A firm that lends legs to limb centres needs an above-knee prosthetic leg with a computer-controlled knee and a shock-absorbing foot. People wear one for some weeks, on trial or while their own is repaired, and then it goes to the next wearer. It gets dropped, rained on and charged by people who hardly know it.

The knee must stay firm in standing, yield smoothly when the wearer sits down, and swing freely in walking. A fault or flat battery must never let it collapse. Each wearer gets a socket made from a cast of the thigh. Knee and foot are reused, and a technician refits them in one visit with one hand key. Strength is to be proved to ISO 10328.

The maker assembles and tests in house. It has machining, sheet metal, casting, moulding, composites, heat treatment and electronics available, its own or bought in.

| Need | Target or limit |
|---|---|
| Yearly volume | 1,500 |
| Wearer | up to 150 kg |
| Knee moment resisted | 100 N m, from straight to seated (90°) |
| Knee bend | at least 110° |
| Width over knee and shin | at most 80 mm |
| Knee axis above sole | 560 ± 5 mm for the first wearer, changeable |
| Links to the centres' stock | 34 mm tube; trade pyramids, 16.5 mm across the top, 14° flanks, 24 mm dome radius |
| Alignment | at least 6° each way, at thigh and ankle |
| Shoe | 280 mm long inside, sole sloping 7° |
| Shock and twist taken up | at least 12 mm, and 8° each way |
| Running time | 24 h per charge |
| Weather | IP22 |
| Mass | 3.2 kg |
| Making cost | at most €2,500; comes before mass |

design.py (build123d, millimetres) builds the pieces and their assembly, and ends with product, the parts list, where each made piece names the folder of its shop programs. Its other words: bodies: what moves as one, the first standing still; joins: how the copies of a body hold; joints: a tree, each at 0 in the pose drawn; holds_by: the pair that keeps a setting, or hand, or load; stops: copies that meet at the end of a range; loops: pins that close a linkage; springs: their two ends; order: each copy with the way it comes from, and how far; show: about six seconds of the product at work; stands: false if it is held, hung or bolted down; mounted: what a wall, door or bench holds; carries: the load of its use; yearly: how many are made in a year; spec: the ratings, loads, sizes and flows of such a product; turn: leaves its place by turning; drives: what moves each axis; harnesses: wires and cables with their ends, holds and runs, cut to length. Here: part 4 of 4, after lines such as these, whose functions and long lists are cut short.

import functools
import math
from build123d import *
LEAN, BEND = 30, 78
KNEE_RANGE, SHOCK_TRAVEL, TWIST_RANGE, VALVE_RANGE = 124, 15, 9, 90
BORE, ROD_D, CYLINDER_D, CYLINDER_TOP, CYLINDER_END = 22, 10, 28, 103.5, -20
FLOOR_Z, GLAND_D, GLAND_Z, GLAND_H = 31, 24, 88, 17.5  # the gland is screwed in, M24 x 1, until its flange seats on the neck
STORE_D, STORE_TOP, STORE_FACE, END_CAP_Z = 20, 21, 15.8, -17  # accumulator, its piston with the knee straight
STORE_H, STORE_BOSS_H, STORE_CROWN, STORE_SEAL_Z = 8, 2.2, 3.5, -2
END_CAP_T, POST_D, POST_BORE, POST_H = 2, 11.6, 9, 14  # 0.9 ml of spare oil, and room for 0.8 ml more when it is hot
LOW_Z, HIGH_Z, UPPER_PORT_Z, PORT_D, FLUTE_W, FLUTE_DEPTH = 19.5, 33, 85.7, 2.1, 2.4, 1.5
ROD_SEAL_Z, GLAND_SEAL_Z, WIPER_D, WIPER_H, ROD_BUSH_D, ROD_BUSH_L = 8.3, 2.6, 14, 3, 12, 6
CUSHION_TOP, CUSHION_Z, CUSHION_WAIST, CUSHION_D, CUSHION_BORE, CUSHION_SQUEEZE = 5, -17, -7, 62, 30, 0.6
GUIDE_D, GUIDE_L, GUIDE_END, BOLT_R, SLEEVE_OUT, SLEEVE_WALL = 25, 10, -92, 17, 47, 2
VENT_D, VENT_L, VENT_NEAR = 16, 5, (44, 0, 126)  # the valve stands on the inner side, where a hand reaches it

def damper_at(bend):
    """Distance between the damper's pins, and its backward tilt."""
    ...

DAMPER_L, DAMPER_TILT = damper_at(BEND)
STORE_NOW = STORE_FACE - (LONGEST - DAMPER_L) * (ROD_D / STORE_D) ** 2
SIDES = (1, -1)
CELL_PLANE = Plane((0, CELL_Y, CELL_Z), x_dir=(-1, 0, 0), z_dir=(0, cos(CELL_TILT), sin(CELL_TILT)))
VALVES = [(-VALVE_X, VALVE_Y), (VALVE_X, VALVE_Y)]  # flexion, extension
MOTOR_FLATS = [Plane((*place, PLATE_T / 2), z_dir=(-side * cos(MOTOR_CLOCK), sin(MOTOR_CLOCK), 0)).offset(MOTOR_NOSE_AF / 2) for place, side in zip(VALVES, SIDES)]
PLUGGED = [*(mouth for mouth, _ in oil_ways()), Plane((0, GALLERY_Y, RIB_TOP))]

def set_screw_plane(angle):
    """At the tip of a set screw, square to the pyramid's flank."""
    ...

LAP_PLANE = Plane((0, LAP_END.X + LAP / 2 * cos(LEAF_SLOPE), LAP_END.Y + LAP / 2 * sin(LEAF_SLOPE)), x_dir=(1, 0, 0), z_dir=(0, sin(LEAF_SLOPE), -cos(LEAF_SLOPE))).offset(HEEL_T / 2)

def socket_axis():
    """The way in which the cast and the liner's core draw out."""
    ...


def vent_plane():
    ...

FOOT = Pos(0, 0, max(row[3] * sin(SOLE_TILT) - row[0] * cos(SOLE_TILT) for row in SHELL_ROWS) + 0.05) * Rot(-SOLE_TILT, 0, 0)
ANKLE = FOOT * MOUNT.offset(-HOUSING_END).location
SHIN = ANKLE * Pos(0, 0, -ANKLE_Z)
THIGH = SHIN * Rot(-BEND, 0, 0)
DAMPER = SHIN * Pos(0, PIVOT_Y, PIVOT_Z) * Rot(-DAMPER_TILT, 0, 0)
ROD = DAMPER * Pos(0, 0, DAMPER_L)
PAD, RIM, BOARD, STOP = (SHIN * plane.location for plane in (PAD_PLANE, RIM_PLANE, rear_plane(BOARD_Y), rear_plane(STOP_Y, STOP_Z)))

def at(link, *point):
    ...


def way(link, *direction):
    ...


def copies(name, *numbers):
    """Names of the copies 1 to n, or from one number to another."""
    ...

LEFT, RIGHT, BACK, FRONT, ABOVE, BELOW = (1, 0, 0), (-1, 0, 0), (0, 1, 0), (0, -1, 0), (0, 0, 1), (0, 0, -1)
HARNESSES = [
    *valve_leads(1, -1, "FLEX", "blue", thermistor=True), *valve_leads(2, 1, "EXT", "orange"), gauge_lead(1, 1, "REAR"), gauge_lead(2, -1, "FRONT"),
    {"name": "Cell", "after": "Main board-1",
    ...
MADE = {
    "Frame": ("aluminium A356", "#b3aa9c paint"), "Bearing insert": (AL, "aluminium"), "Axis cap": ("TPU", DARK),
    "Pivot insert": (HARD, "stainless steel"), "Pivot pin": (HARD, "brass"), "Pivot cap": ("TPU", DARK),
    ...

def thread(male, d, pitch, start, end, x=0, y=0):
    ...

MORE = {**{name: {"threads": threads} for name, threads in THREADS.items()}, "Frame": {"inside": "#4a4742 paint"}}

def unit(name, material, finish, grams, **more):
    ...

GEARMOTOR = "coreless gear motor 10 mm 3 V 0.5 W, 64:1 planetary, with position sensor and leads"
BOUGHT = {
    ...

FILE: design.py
    "Rod glide ring": unit("bronze-filled PTFE glide ring for a 10 mm rod", "PTFE", "#6b5a48 plastic", 0.2, flexible=True),
    "Piston glide ring": unit("bronze-filled PTFE glide ring for a 22 mm bore", "PTFE", "#6b5a48 plastic", 0.4, flexible=True),
    "Wear band": unit("bronze-filled PTFE guide strip 2.5 x 1.55, cut for a 22 mm bore", "PTFE", "#6b5a48 plastic", 0.7, flexible=True),
    "Wiper": unit("rod wiper 10 x 14 x 3", "rubber NBR", "black rubber", 0.3),
    "Valve motor": unit(GEARMOTOR, "steel", "steel", 11),
    "Motor shaft": unit(GEARMOTOR, "steel", "steel", 0.5),
    "Cell": unit("lithium-ion cell 803048, 3.7 V 1200 mAh, with protection circuit, thermistor and leads", "aluminium", "aluminium", 25),
    "Charging coil": unit("inductive receiver coil 26 mm, 12 uH, on ferrite, with leads", "copper", "copper", 4),
    "Strain gauge": unit("foil strain gauge, full bridge 1000 ohm, with leads", "plastic", "#b8862d plastic", 0.1),
    "Oil thermistor": unit("NTC thermistor 10 k, 125 C, with leads", "plastic", "black plastic", 0.1),
    "Wire clip": unit("self-adhesive wire clip 2 mm", "PA6", "black plastic", 0.05),
    "Lead bush": unit("nylon cable bush 7 x 6 x 4.5", "PA6", "black plastic", 0.05),
    "Light pipe": unit("press-in light pipe 2 x 10", "PC", "clear", 0.1),
    "Suction valve": unit("socket expulsion valve M10 x 1 with push-button release", "acetal (POM)", "white plastic", 2, threads=[thread(True, 10, 1, 0, -VENT_L)])}


def put(names, link=None, direction=ABOVE, travel=40):
    step = {"put": [names] if isinstance(names, str) else names}
    return {**step, "from": way(link, *direction), "travel": travel} if link else step


def both(name):
    """Left and right copy, each from its own side."""
    return [put(f"{name}-{k}", SHIN, (side, 0, 0), 30) for k, side in enumerate(SIDES, 1)]


def from_inside(name, direction, travel):
    """It is lowered into the frame from above, and then moved onto the wall."""
    return {"put": [name], "path": [[travel * v for v in way(SHIN, *direction)], [200 * v for v in way(SHIN, *ABOVE)]]}


def down_the_socket(*names):
    """They are lowered along the socket, and then square onto its floor."""
    return {"put": list(names), "path": [[20 * v for v in way(THIGH, *ABOVE)], [240 * v for v in way(THIGH, *socket_axis())]]}


def group(name, *steps):
    return {"group": name, "steps": list(steps)}


def bearing_steps(k, inward):
    return [group(f"bearing {k}", put(f"Bearing insert-{k}"), put(f"Needle bearing-{k}", SHIN, inward)), put(f"@bearing {k}", SHIN, inward, 14)]


def valve_steps(k):
    return [group(f"check {k}", put(f"Check seat-{k}"), *[put(f"{name}-{k}", DAMPER) for name in ("Check ball", "Check spring", "Ball stop")]), put(f"@check {k}", DAMPER, BELOW, 50),
            group(f"sleeve {k}", put(f"Valve sleeve-{k}"), put([f"{name} seal-{k}" for name in ("Sleeve", "Middle sleeve", "Lower sleeve")], DAMPER, BELOW)),
            put(f"@sleeve {k}", DAMPER, ABOVE, 90), put(f"Valve spool-{k}", DAMPER, ABOVE, 90),
            group(f"stop block {k}", put(f"Stop block-{k}"), put([f"Sleeve seal-{k + 2}", f"Stem seal-{k}"], DAMPER)), put(f"@stop block {k}", DAMPER, ABOVE, 60)]


def alignment_steps(link, first):
    return [put(f"Alignment screw-{first + k}", link, set_screw_plane(90 * k).z_dir, 20) for k in range(4)]


DAMPER_STEPS = [
    put("Cylinder-1"), *both("Pivot bush"), *[put(f"Expander plug-{k}", DAMPER, mouth.z_dir, 10) for k, mouth in enumerate(PLUGGED, 1)],
    *valve_steps(1), *valve_steps(2), put("Gallery plug-1", DAMPER, BELOW), put("Relief valve-1", DAMPER, ABOVE, 75),
    group("accumulator", put("Accumulator piston-1"), put("Accumulator seal-1", DAMPER)),
    *[put(name, DAMPER, BELOW) for name in ("@accumulator", "Accumulator spring-1", "End cap-1", "End snap ring-1")],
    group("piston", put("Piston rod-1"), *[put(name, DAMPER, BELOW) for name in ("Extension bumper-1", "Piston-1", "Piston seal-1", "Piston glide ring-1", "Wear band-1")]),
    group("gland", put("Gland-1"), *[put(name, DAMPER, BELOW) for name in (["Gland seal-1", "Rod seal-1"], "Rod glide ring-1", "Rod bush-1")], put("Wiper-1", DAMPER)),
    group("eye", put("Rod eye-1"), put("Eye bush-1", DAMPER, LEFT)),
    group("motors", put("Motor plate-1"), *[put([f"Valve motor-{k}", f"Motor shaft-{k}"], DAMPER) for k in (1, 2)],
          *[put(f"Motor set screw-{k}", DAMPER, flat.z_dir, 10) for k, flat in enumerate(MOTOR_FLATS, 1)]),
    *[put(name, DAMPER, ABOVE, 70) for name in ("@piston", "@gland", "@eye", "@motors", copies("Plate screw", 3))],
    *[put(name, DAMPER, BACK) for name in ("Filling screw-1", "Damper cover-1", "Cover screw-3")], put(["Wire clip-2", "Oil thermistor-1"], SHIN, RIGHT), put("Wire clip-4", SHIN, LEFT),
    group("head", put("Knee head-1"), put("Pyramid-1", THIGH), *both("Thrust washer")),
    put("@head", DAMPER), put("Rod pin-1", SHIN, LEFT, 50), put("Pin set screw-1", THIGH, BACK, 9), put("Thigh receiver-1", THIGH), *alignment_steps(THIGH, 1)]
FOOT_STEPS = [
    put("Foot housing-1"), put("Guide bush-1", ANKLE, BELOW), put("Guide bush-2", ANKLE), put("Working ring-1", ANKLE),
    group("shaft", put("Foot shaft-1"), put("Ring flange-1", ANKLE, BELOW, 115)), put("@shaft", ANKLE, ABOVE, 115), put("Retainer pin-1", FOOT, LEFT, 50),
    group("attachment", put("Attachment spring-1"), put("Leaf pad-1", FOOT, -LAP_PLANE.z_dir)),
    *[put(name, ANKLE, BELOW, 50) for name in ("Dust sleeve-1", "Connection cap-1", "Forefoot spring-1", "@attachment", copies("Housing bolt", 4), "Heel wedge-1", "Heel spring-1")],
    put(copies("Leaf bolt", 2), FOOT, LAP_PLANE.z_dir, 20), put("Base spring-1", FOOT, BELOW), put(copies("Sole screw", 4), FOOT, BELOW),
    put("Foot shell-1", FOOT, BELOW, 90)]
ORDER = [
    put("Frame-1"), from_inside("Pivot insert-1", RIGHT, 20), from_inside("Pivot insert-2", LEFT, 20),
    *bearing_steps(1, RIGHT), *bearing_steps(2, LEFT), put("Neck seal-1", SHIN, BELOW, 75),
    group("cell", put("Cell-1"), put("Cell tape-1", SHIN, -CELL_PLANE.z_dir)), from_inside("@cell", BACK, 16),
    put("Wire clip-1", SHIN, LEFT, 20), put("Wire clip-3", SHIN, RIGHT, 20), put("Main board-1", SHIN, BACK, 70), put("Lead bush-1", SHIN, LEFT), put("Angle board-1", SHIN, LEFT),
    group("pad", put("Charging pad-1"), put(["Charging coil-1", "Charger magnet-1"], PAD, BELOW)), put("@pad", PAD), put(copies("Cover screw", 2), PAD),
    *[put(name, SHIN, BACK, 70) for name in ("Board cover-1", "Board screw-1", "Flexion stop-1", "Stop screw-1")],
    group("damper", *DAMPER_STEPS), put("@damper", SHIN, ABOVE, 200), *both("Pivot pin"), *both("Pivot cap"),
    group("axle", put("Knee axle-1"), put("Magnet holder-1", SHIN, LEFT), put("Angle magnet-1", SHIN, LEFT)), put("@axle", SHIN, RIGHT, 70),
    put("Axle set screw-1", THIGH, FRONT), *both("Axis cap"),
    group("top", put("Top cover-1"), put("Light pipe-1", RIM)), put("@top", RIM),
    group("clamp", put("Clamp band-1"), put(["Barrel nut-1", "Barrel seat-1"], SHIN)), put("@clamp", SHIN, BELOW),
    group("tube", put("Ankle receiver-1"), put("Sensor ring-1", SHIN, ABOVE, 75), *[put(f"Strain gauge-{k}", SHIN, (side, side, 0)) for k, side in enumerate(SIDES, 1)],
          put("Load board-1", SHIN), put(copies("Load board screw", 2), SHIN), put("Tube-1", SHIN, ABOVE, 80)),
    put("@tube", SHIN, BELOW, 75), put("Clamp screw-1", SHIN, LEFT),
    group("foot", *FOOT_STEPS), put("@foot", SHIN, BELOW), *alignment_steps(ANKLE, 5),
    group("socket", put("Socket adapter-1"), put("Thigh socket-1", THIGH), put("Suction valve-1", THIGH, vent_plane().z_dir),
          down_the_socket("Socket anchor-1"), down_the_socket(*copies("Socket screw", 4)), put("Liner-1", THIGH, socket_axis(), 250)),
    put("@socket", THIGH), put("Pinch screw-1", THIGH, BACK)]


def joined(how, *pairs):
    return [[name, other, how] for names, other in pairs for name in ([names] if isinstance(names, str) else names)]


def twins(name, other):
    return [(f"{name}-{k}", f"{other}-{k}") for k in (1, 2)]


def phase(seconds, bend, flexion=0, extension=0, sink=0, twist=0):
    """A moment of the gait; the accumulator takes up the oil that the rod displaces."""
    stored = round((damper_at(bend)[0] - DAMPER_L) * (ROD_D / STORE_D) ** 2, 2)
    return {"move": {"knee": bend - BEND, "accumulator": stored, "flexion valve": flexion, "extension valve": extension, "shock.slide": sink, "shock.turn": twist}, "seconds": seconds}


STORE_RANGE = [round(END_CAP_Z + END_CAP_T + POST_H + STORE_CROWN - STORE_NOW, 2), round(STORE_TOP - STORE_BOSS_H - STORE_NOW, 2)]
VALVE_NAMES = ("flexion valve", "extension valve")
product = {
    "name": "Above-knee prosthesis with a microprocessor knee",
    "yearly": 1500,
    "pieces": {**{name: {"folder": name.lower().replace(" ", "_"), "material": material, "finish": finish, **MORE.get(name, {})}
                  for name, (material, finish) in MADE.items()}, **BOUGHT},
    "bodies": {
        "foot": ["Foot housing-1"],
        "shin": [*[f"{name}-1" for name in (
            "Frame", "Top cover", "Light pipe", "Charging pad", "Charging coil", "Charger magnet", "Flexion stop", "Main board", "Board cover", "Angle board", "Lead bush", "Cell tape", "Cell",
            "Board screw", "Stop screw", "Clamp band", "Barrel nut", "Barrel seat", "Clamp screw", "Tube", "Neck seal", "Ankle receiver", "Sensor ring", "Load board", "Foot shaft", "Ring flange", "Retainer pin")],
            *[f"{name}-{k}" for k in (1, 2) for name in (
                "Bearing insert", "Needle bearing", "Axis cap", "Pivot insert", "Pivot pin", "Pivot cap", "Cover screw", "Strain gauge", "Load board screw")],
            *copies("Alignment screw", 5, 8), "Wire clip-1", "Wire clip-3"],
        "thigh": [*[f"{name}-1" for name in (
            "Knee head", "Pyramid", "Knee axle", "Rod pin", "Axle set screw", "Pin set screw", "Magnet holder", "Angle magnet", "Thigh receiver", "Socket adapter",
            "Pinch screw", "Thigh socket", "Liner", "Socket anchor", "Suction valve")], *copies("Thrust washer", 2), *copies("Socket screw", 4), *copies("Alignment screw", 4)],
        "cylinder": [*[f"{name}-1" for name in (
            "Cylinder", "Gland", "Gland seal", "Rod seal", "Wiper", "End cap", "End snap ring", "Accumulator spring", "Gallery plug", "Filling screw",
            "Rod glide ring", "Rod bush", "Relief valve", "Motor plate", "Damper cover", "Oil thermistor")],
            *[f"{name}-{k}" for k in (1, 2) for name in ("Pivot bush", "Check seat", "Check ball", "Check spring", "Ball stop", "Valve sleeve", "Lower sleeve seal", "Middle sleeve seal",
                                                         "Stop block", "Stem seal", "Valve motor", "Motor set screw")],
            *copies("Expander plug", 6), *copies("Sleeve seal", 4), *copies("Plate screw", 3), "Cover screw-3", "Wire clip-2", "Wire clip-4"],
        "rod": ["Piston rod-1", "Rod eye-1", "Eye bush-1", "Piston-1", "Piston seal-1", "Piston glide ring-1", "Wear band-1", "Extension bumper-1"],
        "accumulator piston": ["Accumulator piston-1", "Accumulator seal-1"],
        **{name + " spool": [f"Valve spool-{k}", f"Motor shaft-{k}"] for k, name in enumerate(VALVE_NAMES, 1)}},
    # Set screws, pivot pins, the gland and the foot's screws are put in with medium threadlocker, the check seats with hydraulic thread sealant.
    # The anchor is bedded in resin in the socket's cone, and its screws and the valve in sealant.
    "joins": [
        *joined("glue", (copies("Bearing insert", 2) + copies("Pivot insert", 2) + ["Cell tape-1", "Wire clip-1", "Wire clip-3"], "Frame-1"),
                (["Wire clip-2", "Wire clip-4", "Oil thermistor-1"], "Cylinder-1"), ("Cell-1", "Cell tape-1"), ("Angle board-1", "Bearing insert-1"),
                (["Charging coil-1", "Charger magnet-1"], "Charging pad-1"), ("Magnet holder-1", "Knee axle-1"), ("Angle magnet-1", "Magnet holder-1"),
                (copies("Strain gauge", 2), "Ankle receiver-1"), (["Heel wedge-1", "Leaf pad-1"], "Attachment spring-1")),
        *joined("glue", (["Piston-1", "Rod eye-1"], "Piston rod-1")),  # screwed home with strong threadlocker
        *joined("press", ("Tube-1", "Ankle receiver-1"), ("Pyramid-1", "Knee head-1")),  # shrunk together in a squaring jig, with retaining compound
        *joined("press", *twins("Needle bearing", "Bearing insert"), ("Lead bush-1", "Frame-1"), ("Light pipe-1", "Top cover-1"),
                (copies("Pivot bush", 2) + ["Relief valve-1"], "Cylinder-1"), (["Wiper-1", "Rod bush-1"], "Gland-1"), ("Eye bush-1", "Rod eye-1"),
                ("Extension bumper-1", "Piston rod-1"), (["Ring flange-1", "Retainer pin-1"], "Foot shaft-1"), (copies("Guide bush", 2) + ["Dust sleeve-1"], "Foot housing-1")),
        *joined("press", (copies("Expander plug", 6) + ["Gallery plug-1"], "Cylinder-1")),  # they slip in, and the ball is driven home to spread their teeth
        *joined("press", ("Liner-1", "Thigh socket-1")),  # it is rolled on the thigh and held by suction
        *joined("snap", *twins("Axis cap", "Bearing insert"), *twins("Pivot cap", "Pivot pin"), ("Top cover-1", "Frame-1"), ("Connection cap-1", "Foot shell-1")),
        *joined("clamp", (["Clamp band-1", "Tube-1"], "Frame-1"), ("Socket adapter-1", "Thigh receiver-1"))],
    "joints": [
        {"name": "shock", "type": "turn-slide", "on": "foot", "moves": "shin", "at": at(ANKLE, 0, 0, CUSHION_Z - GUIDE_L / 2), "axis": way(ANKLE, *BELOW),
         "range": {"slide": [0, SHOCK_TRAVEL], "turn": [-TWIST_RANGE, TWIST_RANGE]}},
        {"name": "knee", "type": "hinge", "on": "shin", "moves": "thigh", "at": at(SHIN, 0, 0, 0), "axis": RIGHT, "range": [-BEND, KNEE_RANGE - BEND],
         "holds_by": ["Piston glide ring-1", "Cylinder-1"]},
        {"name": "damper pivot", "type": "hinge", "on": "shin", "moves": "cylinder", "at": at(DAMPER, 0, 0, 0), "axis": RIGHT},
        {"name": "damper stroke", "type": "slide", "on": "cylinder", "moves": "rod", "at": at(DAMPER, 0, 0, GLAND_Z + GLAND_SEAL_Z), "axis": way(DAMPER, *ABOVE)},
        {"name": "accumulator", "type": "slide", "on": "cylinder", "moves": "accumulator piston", "at": at(DAMPER, 0, 0, STORE_NOW - STORE_CROWN), "axis": way(DAMPER, *ABOVE),
         "range": STORE_RANGE, "holds_by": "load"},  # the oil couples it to the rod at a quarter of the stroke
        *[{"name": name, "type": "hinge", "on": "cylinder", "moves": name + " spool", "at": at(DAMPER, *place, HIGH_Z), "axis": way(DAMPER, *ABOVE), "range": [0, VALVE_RANGE]}
          for name, place in zip(VALVE_NAMES, VALVES)]],
    "loops": [{"between": ["rod", "thigh"], "at": at(ROD, 0, 0, 0), "axis": RIGHT}],
    "stops": [
        {"joint": "knee", "at": -BEND, "between": ["Extension bumper-1", "Gland-1"]},  # a degree further on, the piston's rim takes the load
        {"joint": "knee", "at": KNEE_RANGE - BEND, "between": ["Knee head-1", "Flexion stop-1"]},
        {"joint": "shock.slide", "at": 0, "between": ["Retainer pin-1", "Foot housing-1"]},
        {"joint": "shock.slide", "at": SHOCK_TRAVEL, "between": ["Ring flange-1", "Foot housing-1"]},
        *[{"joint": "shock.turn", "at": side * TWIST_RANGE, "between": ["Retainer pin-1", "Foot housing-1"]} for side in SIDES],
        *[{"joint": name, "at": end, "between": [f"Valve spool-{k}", f"Stop block-{k}"]} for k, name in enumerate(VALVE_NAMES, 1) for end in (0, VALVE_RANGE)],
        {"joint": "accumulator", "at": STORE_RANGE[0], "between": ["Accumulator piston-1", "End cap-1"]},
        {"joint": "accumulator", "at": STORE_RANGE[1], "between": ["Accumulator piston-1", "Cylinder-1"]}],
    "springs": [
        {"copy": "Working ring-1", "from": ["foot", at(ANKLE, 0, 0, CUSHION_Z)], "to": ["shin", at(ANKLE, 0, 0, CUSHION_TOP)]},
        {"copy": "Accumulator spring-1", "from": ["cylinder", at(DAMPER, 0, 0, END_CAP_Z + END_CAP_T)], "to": ["accumulator piston", at(DAMPER, 0, 0, STORE_NOW - STORE_CROWN)]}],
    # The wearer's hip moves the knee; the motors only set the valves: 0.5 mN m (0.85 stalled) x 64 x 0.72, at 9600 rpm.
    "drives": [{"joint": name, "by": [f"Valve motor-{k}", f"Motor shaft-{k}"], "rated": 0.023, "peak": 0.039, "speed": 900} for k, name in enumerate(VALVE_NAMES, 1)],
    "harnesses": HARNESSES,
    "order": ORDER,
    "show": [
        phase(1.2, 0, flexion=85), phase(0.6, 15, flexion=70, sink=12, twist=-7), phase(0.7, 0, flexion=70, extension=55, sink=6, twist=7),
        phase(0.8, 62), phase(0.8, 0, flexion=70, extension=35), phase(1.5, KNEE_RANGE, flexion=60), phase(0.6, BEND)],
    "stands": False, "mounted": ["Foot shell-1"],  # it is worn, and stands in a shoe; nothing is bolted down
    "carries": [{"on": ["Knee head-1"], "newtons": 1500, "way": way(SHIN, *BELOW)}],  # a wearer of 150 kg
    "spec": {"grams": 3200,
             "volts": 3.7, "watts": 0.12, "run_hours": 24, "ip": 22,
             "loads": [{"joint": "knee", "newton_metres": 100}, {"in": "Cylinder-1", "bar": 155}],
             "flows": [{"of": "hydraulic oil", "bar": 155, "in": at(DAMPER, *mouth), "out": at(DAMPER, 7, 0, STORE_TOP - 1), "open": {name: 0}, "shut": {name: VALVE_RANGE}, "bore": 1}
                       for name, mouth in zip(VALVE_NAMES, ((-6, 6, FLOOR_Z + 1.2), (0, 8, UPPER_PORT_Z)))]},
}
